Hand-over note: customer visit, wafer lift for the degas chamber

The customer builds wafer processing tools. Each degas chamber needs a servo ball screw wafer lift under its floor. It raises a wafer off the heater, waits for the transfer blade and sets the next wafer down. They want 300 units a year, spares included, at a factory cost below 1,500 US dollars.

**What it must do**
- Stroke 45 mm, up to 100 mm/s, with the hand-over height repeating within 0.05 mm.
- Payload 5.5 kg. Vacuum and bellows pull the lift shaft into the chamber; the net working load is up to 300 N.
- Survive short peaks of 1,070 N either way on the shaft.
- Hold the working load when power fails. The tool stops it in category 1 of IEC 60204-1, and needs a signal at each end of travel.
- One exchange every two minutes, day and night, for five years.

**What it fits**
- Chamber underside: a 90 mm centring recess, 2 mm deep, round a passage that must stay open to 78 mm. Four M6 threads lie 58.5 mm either side of the shaft axis, in rows 28 mm in front of it and 18 mm behind it. Fitters work from below with a straight driver, 14 mm across.
- Lift shaft: 7/8 inch, supplied with bellows and wafer hoop by the customer.
- Supply: a 200 V, 100 W servo amplifier in the tool's cabinet, plus 24 V for brake and sensors. Our leads end in plugs.

**Room and handling**
- Within 165 mm wide, 235 mm deep and 290 mm below the chamber face, cables and plugs included.
- At most 5 kg, because one fitter holds it overhead with one hand.
- Fitters grab whatever sticks out, so rigid projections beside the frame should stand 100 N.
- Dry clean-room air, outside the vacuum. Grease must stay where it belongs.

## Design

Heights run from the chamber face towards the motor. "Front" is the lift-shaft side.

**1. The load that sizes everything**

The 300 N is plausible: vacuum on a bellows of 26 cm², which passes the 78 mm bore, gives 263 N. I allow 83 N for its spring, and the payload takes off 54 N, which leaves 292 N towards the chamber. The 1,070 N peak is the strength case.

**2. Shaft beside the screw, motor in line**

- *Shaft and screw on one axis* would spare the guides a tilting moment. But the two-cap clamp, 60 mm long, would then add to a stack of about 256 mm, giving 316 mm against 290.
- *Motor folded behind the frame on a belt* would be shorter. It adds pulleys and a tensioner to the cost, and a broken belt would part the load from the motor's brake.

So the motor drives the screw directly, and the shaft runs parallel to it. The driver for the rear chamber bolts sets the offset: 18 mm to the bolts, 8 mm for half a 16 mm way, and 28 mm from the screw axis to the carriage front make 54 mm. I take 60 mm.

**3. Two guides against the tilt**

The offset costs 300 × 0.06 = 18 N m, and 64 N m at the peak. One short size 15 block bears about 40 N m, so a single one fails at the peak. Two rails share it: 9 N m each in work, 32 N m at the peak, a margin of 1.25. They stand 79 mm apart, which leaves 45 mm between the blocks for the nut housing.

Each block has one row of two M4 screws. At the peak each screw sees about 32,100 / 11.5 / 2 = 1.4 kN, against some 3 kN of preload.

**4. Screw, motor and brake**

| | Needed | Given |
|---|---|---|
| Motor torque at 300 N, 5 mm lead, 90 % | 0.27 N m | 0.32 rated, 0.95 peak |
| Motor speed at 100 mm/s | 1,200 rpm | 3,000 |
| Brake torque at 300 N | 0.22 N m | 0.49 |
| Coupling torque | 0.95 N m | 2 |

- The 12 × 5 screw has a preloaded nut of 6.5 kN dynamic rating. Its nut flange faces the chamber, so the steady pull presses the carriage onto it.
- Two 8 × 22 × 7 angular-contact bearings, back to back at the motor end, fix the screw. The other end is free: the steady pull only stretches it, and a third bearing would add cost and an alignment.
- A 2,500-line encoder gives 10,000 counts a turn, or 0.5 µm.
- A double-disc coupling accepts 0.15 mm of offset between the shafts.

**5. An open frame of plates and posts**

One solid billet for the frame would weigh 138 × 139 × 120 mm × 2.7 g/cm³ = 6.2 kg, with rail seats deep inside. The cost aim rules that out, and casting would need patterns and still the same machining. Three 6061-T6 plates and two turned posts need about 1.7 kg of plate blanks.

Each 12 mm post stands halfway along the 46 mm between two chamber bolts, 6 mm inboard of them. With no bending stiffness at the back plate's flange joint, the posts would carry 1,070 × 82.5 / 87.5 = 1,010 N, or 505 N each. The motor-end plate's arm then sees about 34 MPa beside the flag window, where it is 12 mm thick.

**6. Ends of travel inside a short frame**

Beyond each end of the 45 mm stroke lie 1 mm to the sensor, 2 mm for braking and 2 mm of urethane buffer. That makes 55 mm between metal stops.

The carriage runs 7 mm into the motor-end plate, whose block pockets are 10 mm deep. The plates can so stand 91 mm apart instead of 101. The blocks' plastic end caps are still 1 mm clear when metal meets metal.

One bent flag works both slot sensors, and no cable moves with the carriage. A pair of buffers should absorb about 2 J, an estimate to be tested.

**7. Gripping the customer's shaft**

Two caps, 35 mm between centres, hold the shaft upright in a 22.25 mm seat. Each cap's seat lies 0.6 mm off the split face, so the screws always nip. At 3 kN a screw and friction 0.15, the grip is 2 × 0.15 × 12 kN = 3.6 kN.

**8. Cables**

Power and brake leads share a keyed plug, the encoder's shielded cable ends in a D-sub, and the sensors have a small keyed plug. One tie bundles the three. A clip holds the limit sensor's cable to the back plate, where the tool's earth strap also lands.

**Making 300 a year**

- *Milled and anodised 6061-T6:* flange, back plate, motor-end plate, carriage, bracket, caps. Faces that locate each other are cut in one set-up where they can be.
- *Turned:* coupling housing (6061-T6, head then milled), with both pilots in one chucking; posts and bearing spacer (stainless 303); bearing retainer (C45).
- *Laser-cut and bent:* sensor flag, 2 mm stainless 304.
- *Milled acetal:* sensor mount.
- *Bought:* motor with brake and encoder, screw and nut, guides, bearings, locknut, coupling, buffers, sensors, plugs.

**Putting it together**

1. Dowels, rails, blocks, carriage and flag go on the back plate, then the motor-end plate with its buffers.
2. Fit bearings and retainer, and feed in the screw from the chamber end. Fit spacer and locknut; tighten against a 5 mm key in the screw's tip.
3. The bearings have now centred the nut, which floats 0.25 mm. Tighten its screws from the open end.
4. Fit posts and flange.
5. Fit the coupling and tighten its lower screw. Add home sensor, housing and motor; tighten the upper screw through the side hole.
6. Fit bracket, loose caps and the plug bundle. Set the flag, then test homing, limits and brake. Last, drill 2 mm through the flag into the carriage, under suction, and press in the flag's spring pin.

For service, the motor comes off after one coupling screw and its four fixing screws, once the tie round the plugs is cut. Drawing the motor off parts the load from the brake, so the chamber must first be vented and the carriage blocked both ways. An M4 threaded rod does this at any height in the stroke: it goes from the motor side through the motor-end plate into the carriage, with a nut on each side of the plate. With the carriage at the chamber end it needs 65 + 9.5 + 3.2 = 78 mm, so it is 80 mm long. Before it goes in, the upper coupling screw must face the side hole, as it does at every 5 mm of height, because the blocked carriage also keeps the ball screw from turning. Rod and nuts come in the box, and are taken out before the drive is switched on again. The frame's flange screws are reached only with the unit off the chamber.

**Check against the brief**

| Target | Verdict |
|---|---|
| Stroke 45 mm | Met, 45 between controller limits |
| 100 mm/s, 300 N | Met by calculation, 0.27 of 0.32 N m; the extra drag of seals and preload, to be measured, must stay below 0.05 N m |
| Payload 5.5 kg | Met by calculation with its centre on the shaft's axis, within the 300 N case |
| Repeat within 0.05 mm | To be tested |
| 1,070 N peak | To be tested; smallest calculated strength margin 1.25, at the guides; the motor's 0.95 N m only just matches the peak |
| Holding without power | Met by calculation, about 685 N |
| Category 1 stop, end signals | Two sensors fitted; stop to be tested in the tool |
| Five years, 1.3 million exchanges | To be tested; guides estimated at 9 million |
| Chamber, driver and shaft fit | Met for the 78 bore, 16 mm driver ways (driver 14) and 22.25 seat (shaft 22.225); the pilot, 1.5 high in a recess 2 deep, is drawn at the recess's own 90, so its play isn't shown and the tolerances of both must be settled before release |
| 200 V, 100 W supply; plugs | Met: motor for 200 V and 100 W, brake and sensors for 24 V, leads ending in three plugs |
| Room | Met, about 146 × 205 × 256 mm with cables, against 165 × 235 × 290 |
| 5 kg | 4.2 kg estimated; to be weighed |
| 100 N by hand | To be tested; 100 N on the flag's outer blade, 28.5 mm behind its two M3 screws 18 mm apart, puts 166 N on each, against friction of about 0.15 × 1.5 kN = 225 N; should the flag still slip, its 2 mm spring pin takes over with about 210 N, and the blade can move by 0.4 mm at most, of the 1 mm to the sensor |
| Clean air, grease kept in | To be tested; nut, blocks and bearings are sealed |
| 300 a year below 1,500 dollars | Not costed yet, which must be done before release; served by direct drive, catalogue parts, plates and posts |

Trade-offs I accept:
- A chamber that pulls more than 360 N for long needs a larger motor.
- The brake alone does not hold the 1,070 N peak.
- Screw and rails run uncovered.

The carriage can crush fingers with over 1,000 N. Before release, it must be settled with the customer that the tool's covers are either screwed shut or interlocked with its category 1 stop. The model still lacks the tool's covers with their screws or interlock.

design.py (build123d, millimetres) builds the pieces and their assembly, and ends with product, the parts list, where each made piece names the folder of its shop programs. Its other words: bodies: what moves as one, the first standing still; joins: how the copies of a body hold; joints: a tree, each at 0 in the pose drawn; flexible: thin and springy; stops: copies that meet at the end of a range; couples: gears, screws, belts and cables; cables: drawn only; order: each copy with the way it comes from, and how far; show: about six seconds of the product at work; stands: false if it is held, hung or bolted down; mounted: what a wall, door or bench holds; part_of: the larger machine; in_place: wound, tied or threaded where it sits; yearly: how many are made in a year; spec: the ratings, loads, sizes and flows of such a product; drives: what moves each axis; tools: tool points with their payload; unit: two parts of one bought reducer or screw. Part 1 of 2:

FILE: design.py
"""Servo ball screw wafer lift for a degas chamber, standing on its chamber flange. The screw lies on the z axis."""

from math import acos, atan2, cos, hypot, radians, sin

from build123d import *


# Metric screws: pitch, tap drill, clearance hole, socket head across, key
PITCH = {2: 0.4, 3: 0.5, 4: 0.7, 5: 0.8}
TAP_DRILL = {2: 1.6, 3: 2.5, 4: 3.3, 5: 4.2}
CLEAR = {2: 2.4, 3: 3.4, 4: 4.5, 5: 5.5, 6: 6.6}
HEAD_D = {3: 5.5, 4: 7, 5: 8.5}
KEY_AF = {3: 2.5, 4: 3, 5: 4}
CBORE = {4: 8, 5: 9.5}
RUN_OUT = 3  # pitches of drilled hole under a blind thread
EDGE = 1  # chamfer on the plates
LEAD_IN = 0.3
DOWEL_D, DOWEL_L, DOWEL_PRESS, DOWEL_SLIP = 4, 12, 3.98, 4.02  # ISO 2338 m6, and the reamers for its pressed and its free end
DOWEL_DRILL, DOWEL_HOLE, DOWEL_RUN_OUT = 3.8, 6.5, 1

# Mounting flange
SHAFT_Y = -60  # axis of the lift shaft
FLANGE_W, FLANGE_T, FLANGE_FRONT, FLANGE_R, FLANGE_EDGE = 138, 10, -108, 16, 1.5
FLANGE_REAR, FLANGE_REAR_R = 31, 6
FLANGE_BORE, BORE_EDGE = 78, 0.5
PILOT_D, PILOT_H = 90, 1.5
CHAMBER_X, CHAMBER_FRONT, CHAMBER_REAR = 58.5, -88, -42  # M6, each with a straight way for a 16 mm driver
CHAMBER_BOLTS = [(x, y) for x in (-CHAMBER_X, CHAMBER_X) for y in (CHAMBER_FRONT, CHAMBER_REAR)]
FLANGE_CBORE = 5.2

# Posts
POST_D, POST_L = 12, 91
POSTS = [(-52.5, -65), (52.5, -65)]
SPIGOT_D, SPIGOT_L, SPIGOT_SEAT, SPIGOT_PLAY = 8, 1.5, 1.8, 0.05
POST_THREAD = 16

# Back plate and size 15 profile rails
FRAME_W = 118
SEAT_Y, BACK_T = 16, 13  # thickness
SHOULDER_H, RAIL_SLACK = 2, 0.2  # the left rail lies against its shoulder, the right one is set by gauge
RAIL_X, RAIL_W, RAIL_H, RAIL_PITCH, RAIL_END = 39.5, 15, 12.5, 60, 15
RAIL_L = 100  # runs on into the motor-end plate
RAIL_CBORE_D, RAIL_CBORE_H, RAIL_CAP_D, RAIL_CAP_H, RAIL_END_EDGE = 7.5, 5.3, 7.65, 1.1, 0.8
RAIL_WAIST, RAIL_GROOVE = 11.6, (3.5, 5, 7.5, 9.2)
RAIL_HOLES = [(x, y) for x in (-RAIL_X, RAIL_X) for y in (-RAIL_PITCH / 2, RAIL_PITCH / 2)]
SPARE_X = 31.5
SPARE_HOLES = [(x, y) for x in (-SPARE_X, SPARE_X) for y in (-RAIL_PITCH / 2, RAIL_PITCH / 2)]
BACK_Y = SEAT_Y + BACK_T / 2
BACK_SCREWS = [(x, BACK_Y) for x in (-51, -22, 22, 51)]
FLANGE_DOWELS, PLATE_DOWELS = ([(-x, BACK_Y), (x, BACK_Y)] for x in (33, 37))  # unlike, so that the datum shoulder can only lie on the left
BACK_THREAD = 13
BLOCK_W, BLOCK_H, BLOCK_L, BLOCK_HOLE_PITCH = 34, 24, 44, 26
BLOCK_STEEL_L, BLOCK_LIFT, BLOCK_THREAD, BLOCK_PLAY, END_CAP_STEP = 23.1, 4.5, 6, 0.03, 0.4
RETURN_D, RETURN_TUBES = 3.5, [(x, z) for x in (-12.5, 12.5) for z in (7.5, 12)]

# Motor-end plate and the fixed bearing in it
PLATE_T, PLATE_FRONT, PLATE_REAR = 19, -80, SEAT_Y + BACK_T
NOTCH_W, NOTCH_Y = 49, -22
NOTCH_R, PLATE_CBORE, DRIVER_WAY = 6.5, 9, 16
LANE_H, BLOCK_POCKET_H, RUN_GAP, SEAT_GAP, NOSE_R = 7, 10, 1, 0.5, 2.5  # carriage and blocks run on into its underside, round the nose that holds the bearings
BEARING_BORE, BEARING_D, BEARING_W = 8, 22, 7  # 708 angular contact
INNER_RING_D, OUTER_RING_BORE, BALL_D, BALLS, SEAL_T = 12.5, 17.6, 4, 7, 0.6
LIP_D, LIP_T = 19, 2.5
RECESS_D, RECESS_H = 40, 1.5  # centres the coupling housing
RETAINER_D, RETAINER_T, RETAINER_PLAY = 35, 5, 0.06
RETAINER_NIP = 0.6  # gap under its flange, so that the spigot still clamps a pair that is 0.5 under width
RETAINER_SPIGOT = PLATE_T - RECESS_H - LIP_T - 2 * BEARING_W + RETAINER_NIP
RETAINER_SCREWS = [(x, y) for x in (-10, 10) for y in (-10, 10)]
SMALL_THREAD, PLATE_THREAD = 7.5, 12  # M3 and M4
SPACER_D, SPACER_BORE, SPACER_L = 12, 8.1, 5.5
LOCKNUT_D, LOCKNUT_AF, LOCKNUT_H, PAD_D, PAD_L = 16, 14, 6.5, 2.3, 1  # M8 x 1; a 20 mm socket passes between the retainer's screws

# Ball screw 12 x 5
SCREW_D, SCREW_ROOT, SCREW_LEAD, GROOVE_R = 11.5, 9.9, 5, 1.2
SCREW_TIP_GAP, COLLAR_L = 1.5, 5
JOURNAL_L, SCREW_THREAD_END, SCREW_END_L, STUB_D = 17.5, 26, 40, 6.35
TIP_SOCKET_AF, TIP_SOCKET_H = 5, 5  # holds the screw while the locknut is tightened
STUB_KEY, STUB_KEY_L, STUB_KEY_AT = 2, 8, 32  # DIN 6885
NUT_D, NUT_L, NUT_FLANGE_D, NUT_FLANGE_T, NUT_FLATS = 24, 31, 40, 10, 30  # catalogue 1205 flanged nut
NUT_PCD, NUT_HOLE_ANGLE, NUT_CBORE_D, NUT_CBORE_H, WIPER_D, WIPER_L, WIPER_PRESS = 32, 30, 7.5, 4, 17, 3, 0.1
NUT_SCREWS = [(i * NUT_PCD / 2 * cos(radians(NUT_HOLE_ANGLE)), j * NUT_PCD / 2 * sin(radians(NUT_HOLE_ANGLE))) for i in (-1, 1) for j in (-1, 1)]

# Carriage; its y runs along the travel and its z points to the front, from the block seats
CARRIAGE_Z, CARRIAGE_H, CARRIAGE_T = 78, 40, 20
BLOCK_Y = SEAT_Y - BLOCK_H
BLOCK_SCREWS = [(x + dx, 0) for x in (-RAIL_X, RAIL_X) for dx in (-BLOCK_HOLE_PITCH / 2, BLOCK_HOLE_PITCH / 2)]
BLOCK_CBORE = 8.5  # leaves 4.5 of screw in the block
BOSS_LEFT, BOSS_RIGHT = BLOCK_W / 2 - RAIL_X, 22  # the left block lies against the nut housing
BOSS_H, BOSS_TOP, NUT_SEAT = 23, 12, -8.5  # the nut's flange and screws face the mounting flange
NUT_BORE = 24.5  # lets the nut find the screw's axis before it is tightened
POCKET_MOUTH, POCKET_W, POCKET_H, POCKET_R = 40, 28, 8, 3.5  # one for the nut's flange, one for the plate's nose
POCKET_SLOPE = (POCKET_MOUTH - POCKET_W) / 2 / POCKET_H
HEEL_X, HEEL_H, HEEL_R = 52.5, 3, 6.5  # a heel behind each post stands beyond the blocks' end caps
GROOVE_X, GROOVE_Y, GROOVE_W, GROOVE_H = 26.5, -23.5, 5, 12  # for the flag's arm
SERVICE_ROD = (-54, -24)  # x and y of the M4 rod that ties the carriage to the motor-end plate while the motor is off
CARRIAGE_THREAD = 9.5

# Urethane buffers, two at each end; when they have given their stroke, the carriage lands on the plate round them
BUFFER_D, BUFFER_H, BUFFER_STROKE, BUFFER_SEAT_D = 10, 8, 2, 13
STEM_HOLE, STEM_SQUEEZE, STEM_L = 5, 0.4, 3.8
BUFFER_Y, BUFFER_SEAT_H = -16, BUFFER_H - BUFFER_STROKE
FLANGE_BUFFERS, PLATE_BUFFERS = ([(-x, BUFFER_Y), (x, BUFFER_Y)] for x in (55.5, 44))

# Clamp bracket and caps, in the carriage's directions
CLAMP_W, CLAMP_SCREW_X = 44, 17.25
BRACKET_LOW, BRACKET_HIGH, BRACKET_T = -20.5, 49, BLOCK_Y - CARRIAGE_T - SHAFT_Y
BRACKET_SCREWS = [(x, y) for x in (-CLAMP_SCREW_X, CLAMP_SCREW_X) for y in (-15.5, 15.5)]
BRACKET_CBORE_D, BRACKET_CBORE_H = 8.5, 15
BRACKET_DOWELS = [(-10, 0), (10, 0)]
SHAFT_D, RELIEF_D = 22.25, 27  # seat for a 7/8 inch lift shaft
CAP_H, CAP_T, CAP_R, CAP_EDGE, CAP_PITCH, CAP_LOW = 25, 22, 2, 0.8, 35, 1.5
CAP_Y = [CAP_LOW, CAP_LOW + CAP_PITCH]
CAP_SCREWS = [(x, y) for y in CAP_Y for x in (-CLAMP_SCREW_X, CLAMP_SCREW_X)]
CAP_NIP, CAP_THREAD = 0.6, 15  # the gap that the shaft opens under a cap
RELIEFS = [(BRACKET_LOW, CAP_Y[0] - CAP_H / 2), (12, CAP_Y[1] - CAP_H / 2)]
BREAK_W, BREAK_H = 5, 5.5  # slots that take off the thin wall between counterbore and relief

# Coupling housing and coupling
HOUSING_D, HOUSING_H, HEAD_T, HEAD_CORNER = 54, 51.5, 14, 1.5
HOUSING_BORE, HOUSING_SPIGOT, HOUSING_PLAY, MOTOR_SEAT_H = 36, 1.3, 0.03, 3.5
HOUSING_SCREWS = [(x, y) for x in (-14.5, 14.5) for y in (-18, 18)]
HOUSING_CBORE = 9.5
ACCESS_D, ACCESS_Y, ACCESS_H = 7, -9.5, 30.5
COUPLING_D, COUPLING_L, HUB_L, SLIT_W, CLAMP_SEAT_X, CLAMP_INSET = 27, 26, 9.5, 1, 3.5, 5.5
DISC_T, DISC_GAP, DISC_BOLT_D = 0.3, 0.7, 5  # two discs, so that the motor's shaft may lie off the screw's axis
HUB_SCREWS = (CLAMP_INSET, COUPLING_L - CLAMP_INSET)

# Servo motor, 60 mm flange: pilot 50 h7, four holes on 70, shaft 8 x 25 with a 3 mm key; heights from its face
MOTOR_SQ, MOTOR_CORNER, MOTOR_FLANGE_T, MOTOR_PCD = 60, 5, 7, 70
MOTOR_PILOT_D, MOTOR_PILOT_H, MOTOR_SHAFT_D, MOTOR_SHAFT_L, MOTOR_KEY, MOTOR_KEY_L = 50, 3, 8, 25, 3, 14
MOTOR_R, RIB_X, RIB_R, FLUTE_W, FLUTE_H, FLUTE_SLOPE, FLUTE_R, SEAM = 29.5, 15, 5, 21, 3, 52, 1.5, 0.15
SHIELD_TOP, STATOR_TOP, BRAKE_TOP, GASKET_T, MOTOR_L, MOTOR_CAP_R = 14, 27, 66, 1.3, 83, 1.5
TIE_BOLTS = [(x, y) for x in (-13.5, 13.5) for y in (-26.5, 26.5)]
TIE_NOTCH_W, TIE_NOTCH_H, MOTOR_CAP_CBORE, MOTOR_CAP_SINK, GASKET_SQUEEZE = 6.8, 4, 5.8, 0.6, 0.2
MOTOR_ROOM_D, MOTOR_WALL, ROTOR_D, AIR_GAP, END_WINDING, STATOR_SLOTS, SLOT_PCD, SLOT_D = 48, 2, 28, 0.4, 5, 12, 39, 7
MOTOR_BEARING_Z, BRAKE_Z, BRAKE_L, BRAKE_DISC_Z, BRAKE_DISC_D, CODE_DISC_Z, CODE_DISC_D, ENCODER_Z = (1, 33), 42, 22, 58, 38, 71, 30, 74
OUTLET_Z, OUTLET_D, OUTLET_L, OUTLET_STEM, MOTOR_CABLE_D = {"power": 31.5, "brake": 54, "encoder": 75}, 9, 4, 7, 5
OUTLET_SQUEEZE, OUTLET_STEM_L = 0.4, 5
BOARD_T, READ_HEAD, CHIP = 1.6, (8, 10), (10, 10, 1.5)
MOTOR_SCREWS = [(i * MOTOR_PCD / 8**0.5, j * MOTOR_PCD / 8**0.5) for i in (-1, 1) for j in (-1, 1)]
WASHER_T, LOCK_WASHER_T = 0.8, 0.9

# Slot sensors and their flag
SENSOR_T, SENSOR_W, SENSOR_L, SENSOR_H, SENSOR_EAR_T, SENSOR_PITCH = 6.5, 12, 28, 15, 2, 20
SENSOR_SLOT_W, SENSOR_SLOT_H, SENSOR_BEAM, HOME_FORK = 5, 8.5, 2.5, 5.5  # the beam lies 2.5 inside the fork tips
HOME_X, HOME_Y = 29.5, -24
LIMIT_X, LIMIT_Y = 65, 14
HOME_SCREWS = [(HOME_X, HOME_Y + i * SENSOR_PITCH / 2) for i in (-1, 1)]
LIMIT_SCREWS = [(LIMIT_X, LIMIT_Y + i * SENSOR_PITCH / 2) for i in (-1, 1)]
MOUNT_H = 6
MOUNT_LEFT, MOUNT_W, MOUNT_WINDOW, MOUNT_WINDOW_X, MOUNT_R = -3.9, 13, 12.3, 5.5, 2.5
FLAG_T, FLAG_R, FLAG_TOP, FLAG_ARM_H, HOME_BLADE_W, LIMIT_BLADE_H, LIMIT_BLADE_REACH = 2, 2, 96, 8, 4, 16, 2.5
FLAG_SLOT_W, FLAG_SETTING, FLAG_WINDOW = 3.2, 1.5, 8.5  # its slots let it be set 1.5 either way along the travel
FLAG_SCREWS = [(-14.5, z) for z in (70, 88)]  # y and z, in the carriage's right end
FLAG_PIN = (-11, 83.5)  # y and z; drilled through the flag into the carriage once the flag is set
PIN_D, PIN_PRESS, PIN_BORE, PIN_L, PIN_DEPTH = 2, 0.04, 1.2, 10, 6

# Plugs, which hang on their cables in one tied bundle; x runs across the hood and y to its rear, from the hood's axis on the motor-end plate
HARNESS_X, HARNESS_Y, HARNESS_TURN = 54, 38, -25
HOOD_W, HOOD_T, HOOD_TOP, HOOD_WAIST, HOOD_NECK, HOOD_NECK_W = 31, 15, 65, 43.5, 37, 18  # D-sub shell size E
HOOD_RING, HOOD_RING_D, HOOD_BOOT, HOOD_BOOT_D, HOOD_END, HOOD_SINK, BOOT_GROOVE = 29.5, 13.5, 25.5, 6.5, 20, 1, 0.6
DSUB_W, DSUB_T, DSUB_H, DSUB_R, DSUB_PITCH, DSUB_ROWS, DSUB_PIN = 17.5, 8.4, 6, 2, 2.3, 2, 0.8
JACK_W, JACK_T, JACK_H, HOOD_CBORE = 5, 7, 3.5, 4.8
HOOD_SCREWS = [(-8.5, 52.5), (8.5, 52.5)]
SENSOR_PLUG_AT, SENSOR_PLUG_LEAN, SENSOR_PLUG_W, SENSOR_PLUG_L, SENSOR_PLUG_T = (-10.5, 42.5), 26, 9, 12, 6
SENSOR_LATCH = (1.5, 11, 3)
POWER_PLUG_AT, POWER_PLUG_LEAN, POWER_PLUG_W, POWER_PLUG_L, POWER_PLUG_T = (0.5, 31), -38, 22, 20, 14
LATCH_W, LATCH_T, LATCH_L, LATCH_GAP = 5, 1.5, 14, 1.5
SOCKET_PITCH, SOCKET_W, SOCKET_L, GRIP_X, GRIP_PITCH, GRIP_D, GRIP_L = 4.2, 3.6, 8, -6, 7, 6.6, 3
GRIPS = [Pos(GRIP_X, POWER_PLUG_L / 2, (POWER_PLUG_T + i * GRIP_PITCH) / 2) * Rot(-90, 0, 0) for i in (-1, 1)]
TIE_W, TIE_T, TIE_Z, TIE_LEAN = 4.8, 1.2, 39, 12
TIE_OUTLINE = [(-15, -12), (-13.4, -13.5), (-3.7, -13.5), (15.9, -7.5), (16.4, -7), (16.4, 7), (7.3, 21.5), (-10.9, 21.5), (-11.7, 21), (-15, -9)]
TIE_HEAD, TIE_HEAD_AT = (7, 4.5, 6), (-2, 21.5)
CLIP_REACH, CLIP_W, CLIP_T, LIMIT_CABLE_D = 8, 8, 1, 3
EARTH_WASHER_T = 0.5

# Heights in the product
Z_FLANGE = PILOT_H + FLANGE_T
Z_PLATE = Z_FLANGE + POST_L
Z_MIDDLE = Z_FLANGE + POST_L / 2
Z_TOP = Z_PLATE + PLATE_T
Z_BEARING = Z_PLATE + LIP_T
Z_SPACER = Z_BEARING + 2 * BEARING_W
Z_RETAINER = Z_SPACER + RETAINER_SPIGOT
Z_LOCKNUT = Z_SPACER + SPACER_L
Z_MOTOR = Z_TOP + HOUSING_H
Z_COUPLING = Z_TOP + ACCESS_H - HUB_SCREWS[1]
Z_NUT = CARRIAGE_Z + NUT_SEAT

TRIP, BRAKING = 1, 2
SOLID = [Z_FLANGE - CARRIAGE_Z + CARRIAGE_H / 2 + HEEL_H, Z_PLATE + LANE_H - CARRIAGE_Z - CARRIAGE_H / 2]  # the blocks' end caps are still 1 mm clear
TRAVEL = [SOLID[0] + BUFFER_STROKE, SOLID[1] - BUFFER_STROKE]
LIMIT_AT, HOME_AT = TRAVEL[0] + BRAKING, TRAVEL[1] - BRAKING  # where the flag cuts each beam
STROKE = [LIMIT_AT + TRIP, HOME_AT - TRIP]  # the controller's limits, 45 apart
FLAG_TIP = Z_TOP + MOUNT_H - HOME_FORK + SENSOR_BEAM - HOME_AT
FLAG_LOW = Z_FLANGE + SENSOR_H - SENSOR_BEAM - LIMIT_AT

# The underside of the motor-end plate keeps RUN_GAP from the carriage, its pocket and its blocks
LANE_FRONT, NOSE_Y = BLOCK_Y - CARRIAGE_T - RUN_GAP, BLOCK_Y - POCKET_H + RUN_GAP
NOSE_TIP_X, NOSE_ROOT_X = POCKET_W / 2 - RUN_GAP / 2, RAIL_X - BLOCK_W / 2 - RUN_GAP
NOSE_ROOT_Y = NOSE_Y + (NOSE_ROOT_X - NOSE_TIP_X) / POCKET_SLOPE
BLOCK_POCKET_Y = (BLOCK_Y - SEAT_GAP, SEAT_Y + SEAT_GAP)

UP = (Align.CENTER, Align.CENTER, Align.MIN)
DOWN = (Align.CENTER, Align.CENTER, Align.MAX)
FACE_FRONT, FACE_REAR, FACE_DOWN, FACE_RIGHT = Rot(90, 0, 0), Rot(-90, 0, 0), Rot(180, 0, 0), Rot(0, 90, 0)
HARNESS = Pos(HARNESS_X, HARNESS_Y, Z_TOP) * Rot(0, 0, HARNESS_TURN)


def on(points, z, facing=Rot(0, 0, 0)):
    """Places at the points, on the level z."""
    return [Pos(x, y, z) * facing for x, y in points]


def tapped(size, depth):
    """A blind thread with the drilled run-out under it."""
    Cylinder(size / 2, depth, align=DOWN, mode=Mode.SUBTRACT)
    Cylinder(TAP_DRILL[size] / 2, depth + RUN_OUT * PITCH[size], align=DOWN, mode=Mode.SUBTRACT)


def seat(d, depth, lead=LEAD_IN):
    """A bore with a lead-in chamfer."""
    Cylinder(d / 2, depth, align=DOWN, mode=Mode.SUBTRACT)
    Cone(d / 2, d / 2 + lead, lead, align=DOWN, mode=Mode.SUBTRACT)


def dowel_hole(d):
    """A blind reamed hole with the drilled run-out under it."""
    seat(d, DOWEL_HOLE)
    Cylinder(DOWEL_DRILL / 2, DOWEL_HOLE + DOWEL_RUN_OUT, align=DOWN, mode=Mode.SUBTRACT)


def buffer_seat():
    """Room for a buffer to bulge in, over the hole that grips its stem."""
    Cylinder(BUFFER_SEAT_D / 2, BUFFER_SEAT_H, align=DOWN, mode=Mode.SUBTRACT)
    with Locations((0, 0, -BUFFER_SEAT_H)):
        seat(STEM_HOLE, PLATE_T)


def rims(part, z, radius=None):
    """The edges on the level z; with a radius, only the circles of that radius."""
    edges = part.edges().filter_by(lambda e: abs((e @ 0).Z - z) < 1e-6 and abs((e @ 0.5).Z - z) < 1e-6)
    return edges if radius is None else edges.filter_by(GeomType.CIRCLE).filter_by(lambda e: abs(e.radius - radius) < 1e-6)


def outer_rim(part, end):
    """The outline of the lowest (0) or highest (-1) face."""
    return part.faces().sort_by(Axis.Z)[end].outer_wire().edges()


# Made pieces


def make_mounting_flange():
    with BuildPart() as flange:
        with BuildSketch() as outline:
            with Locations((0, (FLANGE_FRONT + FLANGE_REAR) / 2)):
                Rectangle(FLANGE_W, FLANGE_REAR - FLANGE_FRONT)
            fillet(outline.vertices().group_by(Axis.Y)[-1], FLANGE_REAR_R)
            fillet(outline.vertices().group_by(Axis.Y)[0], FLANGE_R)
        extrude(amount=FLANGE_T)
        chamfer(outer_rim(flange, 0) + outer_rim(flange, -1), FLANGE_EDGE)
        with Locations((0, SHAFT_Y)):
            Cylinder(PILOT_D / 2, PILOT_H, align=DOWN)
            Hole(FLANGE_BORE / 2)
        chamfer(rims(flange, FLANGE_T, FLANGE_BORE / 2) + rims(flange, -PILOT_H), BORE_EDGE)
        with Locations(on(CHAMBER_BOLTS, FLANGE_T)):
            seat(CLEAR[6], FLANGE_T)
        with Locations(on(POSTS + BACK_SCREWS, 0, FACE_DOWN)):
            CounterBoreHole(CLEAR[5] / 2, CBORE[5] / 2, FLANGE_CBORE)
        with Locations(on(POSTS, FLANGE_T)):
            seat(SPIGOT_D, SPIGOT_SEAT)
        with Locations(on(FLANGE_DOWELS, FLANGE_T)):
            seat(DOWEL_SLIP, FLANGE_T)
        with Locations(on(LIMIT_SCREWS, FLANGE_T)):
            Hole(3 / 2)
        with Locations(on(FLANGE_BUFFERS, FLANGE_T)):
            buffer_seat()
    return flange.part


def make_post():
    with BuildPart() as post:
        Cylinder(POST_D / 2, POST_L)
        Cylinder((SPIGOT_D - SPIGOT_PLAY) / 2, POST_L + 2 * SPIGOT_L)
        for end in (-1, 1):
            chamfer(rims(post, end * POST_L / 2, POST_D / 2) + rims(post, end * (POST_L / 2 + SPIGOT_L)), LEAD_IN)
        with Locations(Pos(0, 0, POST_L / 2 + SPIGOT_L), Pos(0, 0, -POST_L / 2 - SPIGOT_L) * FACE_DOWN):
            tapped(5, POST_THREAD)
    return post.part


def make_back_plate():
    """Its y runs along the rails, and its z points to the front from the rail seats."""
    with BuildPart() as plate:
        with Locations((0, 0, SHOULDER_H)):
            Box(FRAME_W, POST_L, BACK_T + SHOULDER_H, align=DOWN)
        chamfer(plate.edges().filter_by(Axis.Y), EDGE)
        with Locations((RAIL_SLACK / 2, 0)):
            Box(2 * RAIL_X + RAIL_W + RAIL_SLACK, POST_L, SHOULDER_H, align=UP, mode=Mode.SUBTRACT)
        with Locations(RAIL_HOLES + SPARE_HOLES):
            Hole(4 / 2)
        for y, facing, dowels in ((POST_L / 2, FACE_REAR, PLATE_DOWELS), (-POST_L / 2, FACE_FRONT, FLANGE_DOWELS)):
            with Locations([Pos(x, y, -BACK_T / 2) * facing for x, _ in BACK_SCREWS]):
                tapped(5, BACK_THREAD)
            with Locations([Pos(x, y, -BACK_T / 2) * facing for x, _ in dowels]):
                dowel_hole(DOWEL_PRESS)
    return plate.part


def make_motor_end_plate():
    with BuildPart() as plate:
        with BuildSketch() as outline:
            with Locations((0, (PLATE_FRONT + PLATE_REAR) / 2)):
                Rectangle(FRAME_W, PLATE_REAR - PLATE_FRONT)
            with Locations((0, NOTCH_Y)):
                Rectangle(NOTCH_W, NOTCH_Y - PLATE_FRONT, align=(Align.CENTER, Align.MAX), mode=Mode.SUBTRACT)
            front, notch, rear = outline.vertices().group_by(Axis.Y)
            chamfer(front + rear, EDGE)
            fillet(outline.vertices().filter_by_position(Axis.Y, NOTCH_Y - 1, NOTCH_Y + 1), NOTCH_R)
            with Locations((-CHAMBER_X, CHAMBER_REAR), (CHAMBER_X, CHAMBER_REAR)):  # ways for the driver to the rear chamber bolts
                Rectangle(DRIVER_WAY, DRIVER_WAY, mode=Mode.SUBTRACT)
            fillet([v for v in outline.vertices() if abs(v.X) == CHAMBER_X - DRIVER_WAY / 2], NOTCH_R)
        extrude(amount=PLATE_T)
        chamfer(outer_rim(plate, 0) + outer_rim(plate, -1), EDGE)
        with BuildSketch() as lane:
            side = [(NOSE_TIP_X, NOSE_Y), (NOSE_ROOT_X, NOSE_ROOT_Y), (FRAME_W, NOSE_ROOT_Y), (FRAME_W, LANE_FRONT)]
            Polygon(*[(-x, y) for x, y in side], *reversed(side), align=None)
            fillet(lane.vertices().group_by(Axis.Y)[1], NOSE_R)
        extrude(amount=LANE_H, mode=Mode.SUBTRACT)
        with BuildSketch():
            with Locations([(i * (NOSE_ROOT_X + FRAME_W / 2), sum(BLOCK_POCKET_Y) / 2) for i in (-1, 1)]):
                RectangleRounded(FRAME_W, BLOCK_POCKET_Y[1] - BLOCK_POCKET_Y[0], POCKET_R)
        extrude(amount=BLOCK_POCKET_H, mode=Mode.SUBTRACT)
        with Locations(on(PLATE_BUFFERS, LANE_H, FACE_DOWN)):
            buffer_seat()
        with Locations((0, 0, PLATE_T)):
            seat(RECESS_D, RECESS_H)
            Hole(LIP_D / 2)
        with Locations((0, 0, PLATE_T - RECESS_H)):
            seat(BEARING_D, PLATE_T - RECESS_H - LIP_T, BORE_EDGE)
        with Locations(on(RETAINER_SCREWS, PLATE_T - RECESS_H) + on(HOME_SCREWS, PLATE_T)):
            tapped(3, SMALL_THREAD)
        with Locations(on(HOUSING_SCREWS, PLATE_T)):
            tapped(4, PLATE_THREAD)
        with Locations(on(POSTS + BACK_SCREWS, PLATE_T)):
            CounterBoreHole(CLEAR[5] / 2, CBORE[5] / 2, PLATE_CBORE)
        with Locations(Pos(HOME_X, HOME_Y, LANE_H) * FACE_DOWN):  # way for the flag
            seat(FLAG_WINDOW, PLATE_T)
        with Locations(on(POSTS, 0, FACE_DOWN)):
            seat(SPIGOT_D, SPIGOT_SEAT)
        with Locations((*SERVICE_ROD, PLATE_T)):
            Hole(CLEAR[4] / 2)
        with Locations(on(PLATE_DOWELS, 0, FACE_DOWN)):
            seat(DOWEL_SLIP, PLATE_T)
    return plate.part


def make_carriage():
    half, high = FRAME_W / 2, CARRIAGE_H / 2
    with BuildPart() as carriage:
        with BuildSketch() as outline:
            side = [(HEEL_X - HEEL_H, -high), (HEEL_X, -high - HEEL_H), (half, -high - HEEL_H), (half, high)]
            Polygon(*side, *[(-x, y) for x, y in reversed(side)], align=None)
            fillet(outline.vertices().group_by(Axis.Y)[1], HEEL_R)
            left, *_, right = outline.vertices().group_by(Axis.X)
            chamfer(left + right, EDGE)
        extrude(amount=CARRIAGE_T)
        chamfer(outer_rim(carriage, -1), EDGE)
        with Locations((BOSS_LEFT, NUT_SEAT)):  # nut housing
            Box(BOSS_RIGHT - BOSS_LEFT, BOSS_TOP - NUT_SEAT, BOSS_H, align=(Align.MIN, Align.MIN, Align.MAX))
        for end, floor in ((-high, NUT_SEAT), (high, BOSS_TOP)):
            with BuildSketch(Plane.XZ.offset(-end)) as pocket:
                Polygon((-POCKET_MOUTH / 2, 0), (POCKET_MOUTH / 2, 0), (POCKET_W / 2, POCKET_H), (-POCKET_W / 2, POCKET_H), align=None)
                fillet(pocket.vertices().group_by(Axis.Y)[-1], POCKET_R)
            extrude(amount=end - floor, mode=Mode.SUBTRACT)
        with BuildSketch(Plane.XZ.offset(-high)):
            with Locations((GROOVE_X + half, BLOCK_Y - GROOVE_Y)):
                SlotCenterToCenter(FRAME_W, GROOVE_W)
        extrude(amount=GROOVE_H, mode=Mode.SUBTRACT)
        with Locations(Pos(0, NUT_SEAT, BLOCK_Y) * FACE_FRONT):
            seat(NUT_BORE, CARRIAGE_H, BORE_EDGE)
        with Locations([Pos(x, NUT_SEAT, BLOCK_Y - y) * FACE_FRONT for x, y in NUT_SCREWS]):
            tapped(4, CARRIAGE_THREAD)
        with Locations([Pos(half, z - CARRIAGE_Z, BLOCK_Y - y) * FACE_RIGHT for y, z in FLAG_SCREWS]):
            tapped(3, SMALL_THREAD)
        with Locations(on(BLOCK_SCREWS, CARRIAGE_T)):
            CounterBoreHole(CLEAR[4] / 2, CBORE[4] / 2, BLOCK_CBORE, CARRIAGE_T)
        with Locations(on(BRACKET_SCREWS, CARRIAGE_T)):
            tapped(4, CARRIAGE_THREAD)
        with Locations(Pos(half, FLAG_PIN[1] - CARRIAGE_Z, BLOCK_Y - FLAG_PIN[0]) * FACE_RIGHT):
            Cylinder(PIN_D / 2, PIN_DEPTH + 1, align=DOWN, mode=Mode.SUBTRACT)
        with Locations(Pos(SERVICE_ROD[0], high, BLOCK_Y - SERVICE_ROD[1]) * FACE_REAR):
            tapped(4, CARRIAGE_THREAD)
        with Locations(on(BRACKET_DOWELS, CARRIAGE_T)):
            dowel_hole(DOWEL_PRESS)
    return carriage.part


def make_clamp_bracket():
    with BuildPart() as bracket:
        with Locations((0, BRACKET_LOW)):
            Box(CLAMP_W, BRACKET_HIGH - BRACKET_LOW, BRACKET_T, align=(Align.CENTER, Align.MIN, Align.MIN))
        with Locations(Pos(0, BRACKET_HIGH, BRACKET_T) * FACE_REAR):
            seat(SHAFT_D, BRACKET_HIGH - BRACKET_LOW, BORE_EDGE)
        for low, high in RELIEFS:
            with Locations(Pos(0, high, BRACKET_T) * FACE_REAR):
                Cylinder(RELIEF_D / 2, high - low, align=DOWN, mode=Mode.SUBTRACT)
        with Locations(on(BRACKET_SCREWS, BRACKET_T)):
            CounterBoreHole(CLEAR[4] / 2, BRACKET_CBORE_D / 2, BRACKET_CBORE_H)
        with Locations([(0, y, BRACKET_T) for _, y in BRACKET_SCREWS[:2]]):
            Box(2 * CLAMP_SCREW_X, BREAK_W, BREAK_H, align=DOWN, mode=Mode.SUBTRACT)
        with Locations(on(CAP_SCREWS, BRACKET_T)):
            tapped(5, CAP_THREAD)
        with Locations(on(BRACKET_DOWELS, 0, FACE_DOWN)):
            dowel_hole(DOWEL_SLIP)
    return bracket.part


def make_clamp_cap():
    with BuildPart() as cap:
        with BuildSketch():
            RectangleRounded(CLAMP_W, CAP_H, CAP_R)
        extrude(amount=CAP_T)
        chamfer(outer_rim(cap, -1), CAP_EDGE)
        with Locations(Pos(0, CAP_H / 2, -CAP_NIP) * FACE_REAR):
            seat(SHAFT_D, CAP_H, BORE_EDGE)
        with GridLocations(2 * CLAMP_SCREW_X, 0, 2, 1):
            Hole(CLEAR[5] / 2)
    return cap.part


def make_coupling_housing():
    with BuildPart() as housing:
        with BuildSketch(Plane.XY.offset(HOUSING_H - HEAD_T)) as head:
            Rectangle(MOTOR_SQ, MOTOR_SQ)
            chamfer(head.vertices(), HEAD_CORNER)
        extrude(amount=HEAD_T)
        chamfer(outer_rim(housing, 0) + outer_rim(housing, -1), EDGE)
        Cylinder(HOUSING_D / 2, HOUSING_H - HEAD_T, align=UP)
        Cylinder((RECESS_D - HOUSING_PLAY) / 2, HOUSING_SPIGOT, align=DOWN)
        chamfer(rims(housing, 0, HOUSING_D / 2) + rims(housing, -HOUSING_SPIGOT), LEAD_IN)
        with Locations((0, 0, HOUSING_H)):
            seat(MOTOR_PILOT_D, MOTOR_SEAT_H, BORE_EDGE)
            Hole(HOUSING_BORE / 2)
        with Locations(on(HOUSING_SCREWS, HOUSING_H)):
            CounterBoreHole(CLEAR[4] / 2, CBORE[4] / 2, HOUSING_CBORE)
        with Locations(on(MOTOR_SCREWS, HOUSING_H)):
            Hole(4 / 2, HEAD_T)
        with Locations(Pos(0, ACCESS_Y, ACCESS_H) * FACE_RIGHT):
            Cylinder(ACCESS_D / 2, HOUSING_D, align=UP, mode=Mode.SUBTRACT)
    return housing.part


def make_bearing_retainer():
    with BuildPart() as retainer:
        Cylinder(RETAINER_D / 2, RETAINER_T, align=UP)
        Cylinder((BEARING_D - RETAINER_PLAY) / 2, RETAINER_SPIGOT, align=DOWN)
        chamfer(rims(retainer, RETAINER_T) + rims(retainer, 0, RETAINER_D / 2) + rims(retainer, -RETAINER_SPIGOT), LEAD_IN)
        Hole(LIP_D / 2)
        with Locations(RETAINER_SCREWS):
            Hole(CLEAR[3] / 2)
    return retainer.part


def make_bearing_spacer():
    with BuildPart() as spacer:
        Cylinder(SPACER_D / 2, SPACER_L, align=UP)
        chamfer(spacer.edges().filter_by(GeomType.CIRCLE), LEAD_IN)
        with Locations((0, 0, SPACER_L), FACE_DOWN):
            seat(SPACER_BORE, SPACER_L)
    return spacer.part


def make_sensor_mount():
    with BuildPart() as mount:
        with BuildSketch():
            with Locations((MOUNT_LEFT, 0)):
                Rectangle(MOUNT_W, SENSOR_L, align=(Align.MIN, Align.CENTER))
            with Locations((MOUNT_WINDOW_X, 0)):
                RectangleRounded(2 * MOUNT_W, MOUNT_WINDOW, MOUNT_R, align=(Align.MAX, Align.CENTER), mode=Mode.SUBTRACT)
        extrude(amount=MOUNT_H)
        with GridLocations(0, SENSOR_PITCH, 1, 2):
            Hole(CLEAR[3] / 2)
    return mount.part


def make_sensor_flag():
    """It lies on the carriage's right end. An arm bent inward carries the blade for the home sensor; a flange bent outward dips into the limit sensor."""
    x, radius = FRAME_W / 2 + FLAG_T / 2, FLAG_R + FLAG_T / 2
    front, rear = HOME_Y + radius, LIMIT_Y - radius
    with BuildPart() as flag:
        with BuildSketch(Plane.YZ.offset(x)):
            Polygon((front, FLAG_LOW), (rear, FLAG_LOW), (rear, FLAG_LOW + LIMIT_BLADE_H), (BLOCK_Y, FLAG_TOP), (front, FLAG_TOP), align=None)
            with Locations(FLAG_SCREWS):
                SlotCenterToCenter(2 * FLAG_SETTING, FLAG_SLOT_W, rotation=90, mode=Mode.SUBTRACT)
            with Locations(FLAG_PIN):
                Circle(PIN_D / 2, mode=Mode.SUBTRACT)
        extrude(amount=FLAG_T / 2, both=True)
        for y, tip, low, height in ((HOME_Y, HOME_X - HOME_BLADE_W / 2, FLAG_TOP - FLAG_ARM_H, FLAG_ARM_H), (LIMIT_Y, LIMIT_X + LIMIT_BLADE_REACH, FLAG_LOW, LIMIT_BLADE_H)):
            with BuildSketch(Plane.XY.offset(low)):
                with BuildLine():
                    FilletPolyline((x, (front + rear) / 2), (x, y), (tip, y), radius=radius)
                trace(line_width=FLAG_T)
                with Locations((x, (front + rear) / 2)):
                    Rectangle(2 * FLAG_T, rear - front, mode=Mode.SUBTRACT)
            extrude(amount=height)
        with Locations((HOME_X, HOME_Y, FLAG_TOP)):
            Box(HOME_BLADE_W, FLAG_T, FLAG_TIP - FLAG_TOP, align=UP)
    return flag.part


# Bought: the servo motor


def motor_outline(radius, fluted=False):
    """A round body with a rib for two tie bolts at the front and at the rear."""
    angle = atan2(RIB_X, MOTOR_SQ / 2) + acos(radius / hypot(RIB_X, MOTOR_SQ / 2))
    x, y = radius * sin(angle), radius * cos(angle)
    side = [(RIB_X, -MOTOR_SQ / 2), (x, -y), (x, y), (RIB_X, MOTOR_SQ / 2)]
    with BuildSketch() as outline:
        Polygon(*side, *[(-a, -b) for a, b in side], align=None)
        fillet([v for v in outline.vertices() if abs(abs(v.X) - RIB_X) < 1e-6], RIB_R)
        if fluted:
            with PolarLocations(MOTOR_SQ / 2, 2, start_angle=90):
                Trapezoid(FLUTE_W, FLUTE_H, FLUTE_SLOPE, rotation=90, align=(Align.CENTER, Align.MIN), mode=Mode.SUBTRACT)
            fillet([v for v in outline.vertices() if abs(abs(v.X) - FLUTE_W / 2) < 1e-6], FLUTE_R)
        Circle(radius)
    return outline.sketch


def make_motor_shield():
    with BuildPart() as shield:
        extrude(motor_outline(MOTOR_R, True), SHIELD_TOP)
        chamfer(outer_rim(shield, -1), SEAM)
        with BuildSketch():
            RectangleRounded(MOTOR_SQ, MOTOR_SQ, MOTOR_CORNER)
        extrude(amount=MOTOR_FLANGE_T)
        Cylinder(MOTOR_PILOT_D / 2 - 0.01, MOTOR_PILOT_H, align=DOWN)
        chamfer(rims(shield, -MOTOR_PILOT_H), LEAD_IN)
        with Locations(TIE_BOLTS):
            Box(TIE_NOTCH_W, 2 * (MOTOR_SQ / 2 - TIE_BOLTS[1][1]), TIE_NOTCH_H, align=UP, mode=Mode.SUBTRACT)
            Hole(CLEAR[3] / 2)
        with Locations(MOTOR_SCREWS):
            Hole(CLEAR[4] / 2)
        with Locations((0, 0, SHIELD_TOP)):
            Hole(MOTOR_ROOM_D / 2, END_WINDING + 1)
            Hole(BEARING_D / 2, SHIELD_TOP - MOTOR_BEARING_Z[0])
            Hole(MOTOR_SHAFT_D / 2 + AIR_GAP)
    return shield.part


def make_motor_stator():
    with BuildPart() as stator:
        extrude(motor_outline(MOTOR_R, True), STATOR_TOP - SHIELD_TOP)
        chamfer(outer_rim(stator, -1), SEAM)
        Hole(ROTOR_D / 2 + AIR_GAP)
        with PolarLocations(SLOT_PCD / 2, STATOR_SLOTS):
            Hole(SLOT_D / 2)
        with Locations(TIE_BOLTS):
            Hole(CLEAR[3] / 2)
    return stator.part


def make_motor_winding():
    stack = STATOR_TOP - SHIELD_TOP
    with BuildPart() as winding:
        with Locations((0, 0, -END_WINDING), (0, 0, stack)):
            Cylinder((SLOT_PCD + SLOT_D + 1) / 2, END_WINDING, align=UP)
        Hole((SLOT_PCD - SLOT_D - 1) / 2)
        with PolarLocations(SLOT_PCD / 2, STATOR_SLOTS):
            Cylinder(SLOT_D / 2, stack, align=UP)
    return winding.part


def make_motor_brake_housing():
    length = BRAKE_TOP - STATOR_TOP
    with BuildPart() as housing:
        extrude(motor_outline(MOTOR_R, True), length)
        Hole(MOTOR_ROOM_D / 2, END_WINDING + 1)
        Hole(BEARING_D / 2, MOTOR_BEARING_Z[1] + BEARING_W - STATOR_TOP)
        with Locations((0, 0, length)):
            Hole(MOTOR_ROOM_D / 2, BRAKE_TOP - BRAKE_Z)
            Hole(INNER_RING_D / 2 + 1)
        with Locations(TIE_BOLTS):
            Hole(3 / 2)
        with Locations([Pos(0, MOTOR_R, OUTLET_Z[name] - STATOR_TOP) * FACE_REAR for name in ("power", "brake")]):
            Hole(OUTLET_STEM / 2, OUTLET_STEM)
    return housing.part


def make_motor_brake():
    """Magnet body with its coil, and the slot between armature and end plate in which the friction disc turns."""
    with BuildPart() as brake:
        Cylinder(MOTOR_ROOM_D / 2, BRAKE_L, align=UP)
        Hole(INNER_RING_D / 2 + 1)
        with Locations((0, 0, BRAKE_DISC_Z - BRAKE_Z)):
            Cylinder(BRAKE_DISC_D / 2 + 1, MOTOR_WALL + AIR_GAP, mode=Mode.SUBTRACT)
    return brake.part


def make_motor_gasket():
    with BuildPart() as gasket:
        extrude(motor_outline(MOTOR_SQ / 2 - 0.1), GASKET_T + GASKET_SQUEEZE)
        Hole(MOTOR_ROOM_D / 2)
        with Locations(TIE_BOLTS):
            Hole(CLEAR[3] / 2)
    return gasket.part


def make_motor_cap():
    height = MOTOR_L - BRAKE_TOP - GASKET_T
    with BuildPart() as cap:
        extrude(motor_outline(MOTOR_R), height)
        fillet(outer_rim(cap, -1), MOTOR_CAP_R)
        Hole(MOTOR_ROOM_D / 2, height - MOTOR_WALL)
        with Locations(on(TIE_BOLTS, height)):
            CounterBoreHole(CLEAR[3] / 2, MOTOR_CAP_CBORE / 2, MOTOR_CAP_SINK)
        with Locations(Pos(0, MOTOR_R, OUTLET_Z["encoder"] - BRAKE_TOP - GASKET_T) * FACE_REAR):
            Hole(OUTLET_STEM / 2, OUTLET_STEM)
    return cap.part


def make_motor_encoder():
    """The encoder's board, with the read head that faces the code disc."""
    with BuildPart() as encoder:
        Cylinder(MOTOR_ROOM_D / 2, BOARD_T, align=UP)
        with Locations((CODE_DISC_D / 2, 0)):
            Box(*READ_HEAD, ENCODER_Z - CODE_DISC_Z - 1, align=DOWN)
        with Locations((0, 0, BOARD_T)):
            Box(*CHIP, align=UP)
    return encoder.part


def make_motor_bearing():
    with BuildPart() as bearing:
        Cylinder(BEARING_D / 2, BEARING_W, align=UP)
        Hole(MOTOR_SHAFT_D / 2 + 0.02)
    return bearing.part


def make_cable_bushing():
    with BuildPart() as outlet:
        Cone(OUTLET_D / 2, OUTLET_STEM / 2, OUTLET_L, align=UP)
        Cylinder((OUTLET_STEM + OUTLET_SQUEEZE) / 2, OUTLET_STEM_L, align=DOWN)
        Hole(MOTOR_CABLE_D / 2)
    return outlet.part


def make_motor_rotor():
    with BuildPart() as rotor:
        with Locations((0, 0, -MOTOR_SHAFT_L)):
            Cylinder(MOTOR_SHAFT_D / 2, MOTOR_SHAFT_L + CODE_DISC_Z, align=UP)
        chamfer(rims(rotor, -MOTOR_SHAFT_L), BORE_EDGE)
        with Locations((0, 0, MOTOR_BEARING_Z[0] + BEARING_W + AIR_GAP)):
            Cylinder(INNER_RING_D / 2, MOTOR_BEARING_Z[1] - MOTOR_BEARING_Z[0] - BEARING_W - 2 * AIR_GAP, align=UP)
        with Locations((0, 0, SHIELD_TOP)):
            Cylinder(ROTOR_D / 2, STATOR_TOP - SHIELD_TOP, align=UP)
        with Locations((0, 0, BRAKE_DISC_Z)):
            Cylinder(BRAKE_DISC_D / 2, MOTOR_WALL)
        with Locations((0, 0, CODE_DISC_Z)):
            Cylinder(CODE_DISC_D / 2, 1)
        with BuildSketch(Plane.XZ):
            with Locations((0, 1 + MOTOR_KEY_L / 2 - MOTOR_SHAFT_L)):
                SlotOverall(MOTOR_KEY_L, MOTOR_KEY, rotation=90)
        extrude(amount=-MOTOR_SHAFT_D / 2 - 0.4 * MOTOR_KEY)
    return rotor.part


# Bought: the drive train and the guides


def make_ball_screw():
    """Its origin is on the shoulder under the bearings."""
    length = Z_BEARING - Z_FLANGE - SCREW_TIP_GAP
    ball_r = SCREW_ROOT / 2 + GROOVE_R
    with BuildPart() as turn:
        with BuildSketch(Plane.XZ):
            with Locations((ball_r, 0)):
                Circle(GROOVE_R)
        sweep(path=Edge.make_helix(SCREW_LEAD, SCREW_LEAD, ball_r), is_frenet=True)
    with BuildPart() as screw:
        Cylinder(SCREW_D / 2, length, align=DOWN, rotation=(0, 0, 45))
        chamfer(rims(screw, -length), BORE_EDGE)
        for k in range(1, round(length / SCREW_LEAD) + 1):
            add(turn.part.moved(Pos(0, 0, -COLLAR_L - k * SCREW_LEAD)), mode=Mode.SUBTRACT)
        Cylinder(BEARING_BORE / 2, SCREW_THREAD_END, align=UP)
        Cylinder(STUB_D / 2, SCREW_END_L, align=UP)
        chamfer(rims(screw, SCREW_END_L) + rims(screw, SCREW_THREAD_END, BEARING_BORE / 2), BORE_EDGE)
        with BuildSketch(Plane.XZ.offset(0.6 * STUB_KEY - STUB_D / 2)):
            with Locations((0, STUB_KEY_AT)):
                SlotOverall(STUB_KEY_L, STUB_KEY, rotation=90)
        extrude(amount=-STUB_KEY, mode=Mode.SUBTRACT)
        with BuildSketch(Plane.XY.offset(-length)):
            RegularPolygon(TIP_SOCKET_AF / 2, 6, major_radius=False)
        extrude(amount=TIP_SOCKET_H, mode=Mode.SUBTRACT)
    return screw.part


def make_ball_nut():
    with BuildPart() as nut:
        with BuildSketch():
            Circle(NUT_FLANGE_D / 2)
            Rectangle(NUT_FLANGE_D, NUT_FLATS, mode=Mode.INTERSECT)
        extrude(amount=NUT_FLANGE_T)
        with Locations(on(NUT_SCREWS, NUT_FLANGE_T)):
            CounterBoreHole(CLEAR[4] / 2, NUT_CBORE_D / 2, NUT_CBORE_H)
        Cylinder(NUT_D / 2, NUT_L - NUT_FLANGE_T, align=DOWN)
        chamfer(rims(nut, NUT_FLANGE_T - NUT_L), BORE_EDGE)
        Hole(SCREW_D / 2 + 0.1)
        with Locations((0, 0, NUT_FLANGE_T), (0, 0, NUT_FLANGE_T - NUT_L)):
            Hole(WIPER_D / 2, WIPER_L)
    return nut.part


def make_nut_wiper():
    with BuildPart() as wiper:
        Cylinder((WIPER_D + WIPER_PRESS) / 2, WIPER_L, align=UP)
        Hole(SCREW_D / 2 + 0.1)
    return wiper.part


def make_bearing_inner():
    with BuildPart() as ring:
        Cylinder(INNER_RING_D / 2, BEARING_W, align=UP)
        Hole(BEARING_BORE / 2)
        with Locations((0, 0, BEARING_W / 2)):
            Torus((BEARING_BORE + BEARING_D) / 4, BALL_D / 2 + 0.02, mode=Mode.SUBTRACT)
    return ring.part


def make_bearing_outer():
    """The outer ring with its balls and its two seals."""
    with BuildPart() as ring:
        Cylinder(BEARING_D / 2, BEARING_W, align=UP)
        chamfer(ring.edges().filter_by(GeomType.CIRCLE), LEAD_IN)
        Hole(OUTER_RING_BORE / 2)
        with Locations((0, 0, SEAL_T), (0, 0, BEARING_W - SEAL_T)):
            Cylinder(OUTER_RING_BORE / 2, SEAL_T)
        Hole(INNER_RING_D / 2 + 0.1)
        with Locations((0, 0, BEARING_W / 2)):
            with PolarLocations((BEARING_BORE + BEARING_D) / 4, BALLS, start_angle=20):
                Sphere(BALL_D / 2)
    return ring.part


def make_locknut():
    with BuildPart() as nut:
        with BuildSketch():
            RegularPolygon(LOCKNUT_AF / 2, 6, major_radius=False)
            Circle(LOCKNUT_D / 2, mode=Mode.INTERSECT)
        extrude(amount=LOCKNUT_H)
        Hole(BEARING_BORE / 2)
        with Locations(Pos(0, 0, LOCKNUT_H / 2) * FACE_RIGHT):
            Cylinder(PAD_D / 2, LOCKNUT_D, align=UP, mode=Mode.SUBTRACT)
        with Locations(Pos(BEARING_BORE / 2 + PAD_L, 0, LOCKNUT_H / 2) * FACE_RIGHT):
            Cylinder(3 / 2, LOCKNUT_D, align=UP, mode=Mode.SUBTRACT)
    return nut.part


def make_locknut_pad():
    with BuildPart() as pad:
        Cylinder(PAD_D / 2, PAD_L, align=UP)
    return pad.part

def make_coupling():
    """Two slit clamp hubs and a floating ring. A steel disc lies on each side of the ring, bolted at two points to it and at two to its hub."""
    disc_z = HUB_L + DISC_GAP
    ring_z = disc_z + DISC_T + DISC_GAP
    with BuildPart() as coupling:
        for z, screw_z, bore, key in ((0, HUB_SCREWS[0], STUB_D, STUB_KEY), (COUPLING_L - HUB_L, HUB_SCREWS[1], MOTOR_SHAFT_D, MOTOR_KEY)):
            with BuildSketch(Plane.XY.offset(z)):
                Circle(COUPLING_D / 2)
                Circle(bore / 2, mode=Mode.SUBTRACT)
                Rectangle(key, bore / 2 + key / 2, align=(Align.CENTER, Align.MIN), mode=Mode.SUBTRACT)
                Rectangle(SLIT_W, COUPLING_D, align=(Align.CENTER, Align.MAX), mode=Mode.SUBTRACT)
            extrude(amount=HUB_L)
            with Locations(Pos(CLAMP_SEAT_X, ACCESS_Y, screw_z) * FACE_RIGHT):
                Cylinder(HEAD_D[3] / 2 + 0.25, COUPLING_D, align=UP, mode=Mode.SUBTRACT)
                Hole(CLEAR[3] / 2, CLAMP_SEAT_X)
                Hole(3 / 2)
        for z, thickness in ((disc_z, DISC_T), (ring_z, COUPLING_L - 2 * ring_z), (COUPLING_L - disc_z - DISC_T, DISC_T)):
            with BuildSketch(Plane.XY.offset(z)):
                Circle(COUPLING_D / 2 - 0.5)
                Circle(MOTOR_SHAFT_D / 2 + 2, mode=Mode.SUBTRACT)
            extrude(amount=thickness)
        for z, start in ((HUB_L, 45), (disc_z + DISC_T, 135), (COUPLING_L - ring_z, 135), (COUPLING_L - disc_z, 45)):
            with Locations((0, 0, z)):
                with PolarLocations(-ACCESS_Y, 2, start_angle=start):
                    Cylinder(DISC_BOLT_D / 2, DISC_GAP, align=UP)
    return coupling.part


def make_stub_key():
    with BuildPart() as key:
        with BuildSketch():
            SlotOverall(STUB_KEY_L, STUB_KEY, rotation=90)
        extrude(amount=STUB_KEY)
    return key.part


def rail_section(play=0.0):
    """Across the rail, with y up from its seat."""
    foot, low, high, crown = RAIL_GROOVE
    side = [(RAIL_W / 2, 0), (RAIL_W / 2, foot), (RAIL_WAIST / 2, low), (RAIL_WAIST / 2, high), (RAIL_W / 2, crown), (RAIL_W / 2, RAIL_H - EDGE), (RAIL_W / 2 - EDGE, RAIL_H)]
    with BuildSketch(Plane.XZ) as section:
        Polygon(*side, *[(-x, y) for x, y in reversed(side)], align=None)
        if play:
            offset(amount=play, kind=Kind.INTERSECTION)
    return section.sketch


def make_rail():
    """Its origin is midway between its two holes."""
    holes = [(0, -RAIL_PITCH / 2), (0, RAIL_PITCH / 2)]
    with BuildPart() as rail:
        extrude(rail_section().moved(Pos(0, -RAIL_PITCH / 2 - RAIL_END)), RAIL_L, dir=(0, 1, 0))
        chamfer(rail.faces().sort_by(Axis.Z)[-1].edges().filter_by(Axis.X), RAIL_END_EDGE)
        with Locations(on(holes, RAIL_H)):
            seat(RAIL_CBORE_D, RAIL_CBORE_H)
            Hole(CLEAR[4] / 2)
    return rail.part


def make_rail_cap():
    with BuildPart() as cap:
        Cylinder(RAIL_CAP_D / 2, RAIL_CAP_H, align=DOWN)
        chamfer(rims(cap, -RAIL_CAP_H), LEAD_IN)
    return cap.part


def make_guide_block():
    with BuildPart() as block:
        with Locations((0, 0, BLOCK_LIFT)):
            Box(BLOCK_W, BLOCK_STEEL_L, BLOCK_H - BLOCK_LIFT, align=UP)
        chamfer(block.edges().filter_by(Axis.Y), BORE_EDGE)
        extrude(rail_section(BLOCK_PLAY), BLOCK_L, both=True, mode=Mode.SUBTRACT)
        with Locations(on([(-BLOCK_HOLE_PITCH / 2, 0), (BLOCK_HOLE_PITCH / 2, 0)], BLOCK_H)):
            tapped(4, BLOCK_THREAD)
        with Locations([Pos(x, 0, z) * FACE_FRONT for x, z in RETURN_TUBES]):
            Hole(RETURN_D / 2)
    return block.part


def make_block_returns():
    """The two end caps with their seals, and the ball return tubes between them."""
    with BuildPart() as returns:
        with Locations((0, 0, BLOCK_LIFT)):
            Box(BLOCK_W - END_CAP_STEP, BLOCK_L, BLOCK_H - BLOCK_LIFT - END_CAP_STEP, align=UP)
        chamfer(returns.edges().filter_by(Axis.Y), EDGE)
        Box(BLOCK_W, BLOCK_STEEL_L, BLOCK_H, align=UP, mode=Mode.SUBTRACT)
        extrude(rail_section(2 * BLOCK_PLAY), BLOCK_L, both=True, mode=Mode.SUBTRACT)
        with Locations([Pos(x, 0, z) * FACE_FRONT for x, z in RETURN_TUBES]):
            Cylinder(RETURN_D / 2, BLOCK_STEEL_L)
    return returns.part


def make_buffer():
    with BuildPart() as buffer:
        Cylinder(BUFFER_D / 2, BUFFER_H, align=UP)
        Cylinder((STEM_HOLE + STEM_SQUEEZE) / 2, STEM_L, align=DOWN)
        chamfer(rims(buffer, BUFFER_H) + rims(buffer, -STEM_L), BORE_EDGE)
    return buffer.part


# Bought: sensors and plugs


def make_slot_sensor(ear_z):
    """Forks up, with the fixing ears ear_z above the foot of the body."""
    with BuildPart() as sensor:
        Box(SENSOR_T, SENSOR_W, SENSOR_H, align=UP)
        with Locations((0, 0, ear_z)):
            Box(SENSOR_T, SENSOR_L, SENSOR_EAR_T, align=UP)
        with Locations((0, 0, SENSOR_H)):
            Box(SENSOR_T, SENSOR_SLOT_W, SENSOR_SLOT_H, align=DOWN, mode=Mode.SUBTRACT)
        with GridLocations(0, SENSOR_PITCH, 1, 2):
            Hole(CLEAR[3] / 2)
    return sensor.part


def make_encoder_plug():
    """A D-sub plug in its hood, mouth up, with the strain relief below."""
    with BuildPart() as plug:
        with BuildSketch(Plane.XZ):
            side = [(HOOD_NECK_W / 2, HOOD_NECK), (HOOD_W / 2, HOOD_WAIST), (HOOD_W / 2, HOOD_TOP)]
            Polygon(*side, *[(-x, z) for x, z in reversed(side)], align=None)
        extrude(amount=HOOD_T / 2, both=True)
        chamfer(plug.edges().filter_by(Axis.Z), BORE_EDGE)
        with BuildSketch(Plane.XY.offset(HOOD_RING)):
            SlotOverall(HOOD_NECK_W, HOOD_T - 1)
        extrude(amount=HOOD_NECK - HOOD_RING)
        with Locations((0, 0, HOOD_BOOT)):
            Cylinder(HOOD_RING_D / 2, HOOD_RING - HOOD_BOOT, align=UP)
            Cylinder(HOOD_BOOT_D / 2, HOOD_BOOT - HOOD_END, align=DOWN)
        fillet(rims(plug, HOOD_BOOT, HOOD_RING_D / 2), 1)
        with Locations((0, 0, (HOOD_BOOT + HOOD_RING) / 2)):
            Torus(HOOD_RING_D / 2, BOOT_GROOVE, mode=Mode.SUBTRACT)
        with BuildSketch(Plane.XY.offset(HOOD_TOP)) as mouth:
            Trapezoid(DSUB_W, DSUB_T, 80)
            fillet(mouth.vertices(), DSUB_R)
        extrude(amount=-DSUB_H, mode=Mode.SUBTRACT)
        with Locations((0, 0, HOOD_TOP - DSUB_H)), GridLocations(DSUB_PITCH, DSUB_ROWS, 5, 3):
            Cylinder(DSUB_PIN / 2, DSUB_H - 1, align=UP)
        with Locations((-HOOD_W / 2, 0, HOOD_TOP), (HOOD_W / 2, 0, HOOD_TOP)):  # clearance for the jack screws
            Box(2 * JACK_W, JACK_T, JACK_H, align=DOWN, mode=Mode.SUBTRACT)
        with Locations([Pos(x, -HOOD_T / 2, z) * FACE_FRONT for x, z in HOOD_SCREWS]):
            CounterBoreHole(CLEAR[2] / 2, HOOD_CBORE / 2, HOOD_SINK, HOOD_T / 2)
            Hole(2 / 2)
    return plug.part


def make_power_plug():
    """Six keyed sockets face -y; the two cables enter at +y, each through a grip. The latch is on its right side."""
    with BuildPart() as plug:
        Box(POWER_PLUG_W, POWER_PLUG_L, POWER_PLUG_T, align=UP)
        chamfer(plug.edges().filter_by(Axis.Y), BORE_EDGE)
        with BuildSketch(Plane.XZ.offset(POWER_PLUG_L / 2)):
            with Locations((0, POWER_PLUG_T / 2)):
                with GridLocations(SOCKET_PITCH, SOCKET_PITCH, 3, 2):
                    Rectangle(SOCKET_W, SOCKET_W)
            with Locations((0, POWER_PLUG_T)):
                Rectangle(SOCKET_W, SOCKET_W)
        extrude(amount=-SOCKET_L, mode=Mode.SUBTRACT)
        with Locations(GRIPS):
            Cone(GRIP_D / 2, GRIP_D / 2 - LEAD_IN, GRIP_L, align=UP)
        with Locations((POWER_PLUG_W / 2, LATCH_T, POWER_PLUG_T / 2)):
            Box(LATCH_GAP, LATCH_T, LATCH_W, align=(Align.MIN, Align.CENTER, Align.CENTER))
            with Locations((LATCH_GAP, 0)):
                Box(LATCH_T, LATCH_L, LATCH_W, align=(Align.MIN, Align.CENTER, Align.CENTER))
    return plug.part


def make_sensor_plug():
    """Its keyed mouth faces +y; the wires enter at -y. The catch for its mate is on its left side."""
    with BuildPart() as plug:
        Box(SENSOR_PLUG_W, SENSOR_PLUG_L, SENSOR_PLUG_T, align=UP)
        with Locations((-SENSOR_PLUG_W / 2, 0, SENSOR_PLUG_T / 2)):
            Box(*SENSOR_LATCH, align=(Align.MAX, Align.CENTER, Align.CENTER))
        with BuildSketch(Plane.XZ.offset(-SENSOR_PLUG_L / 2)):
            with Locations((0, SENSOR_PLUG_T / 2)):
                Trapezoid(SENSOR_PLUG_W - 1.5, SENSOR_PLUG_T - 2, 80)
        extrude(amount=SENSOR_PLUG_L / 2, mode=Mode.SUBTRACT)
    return plug.part
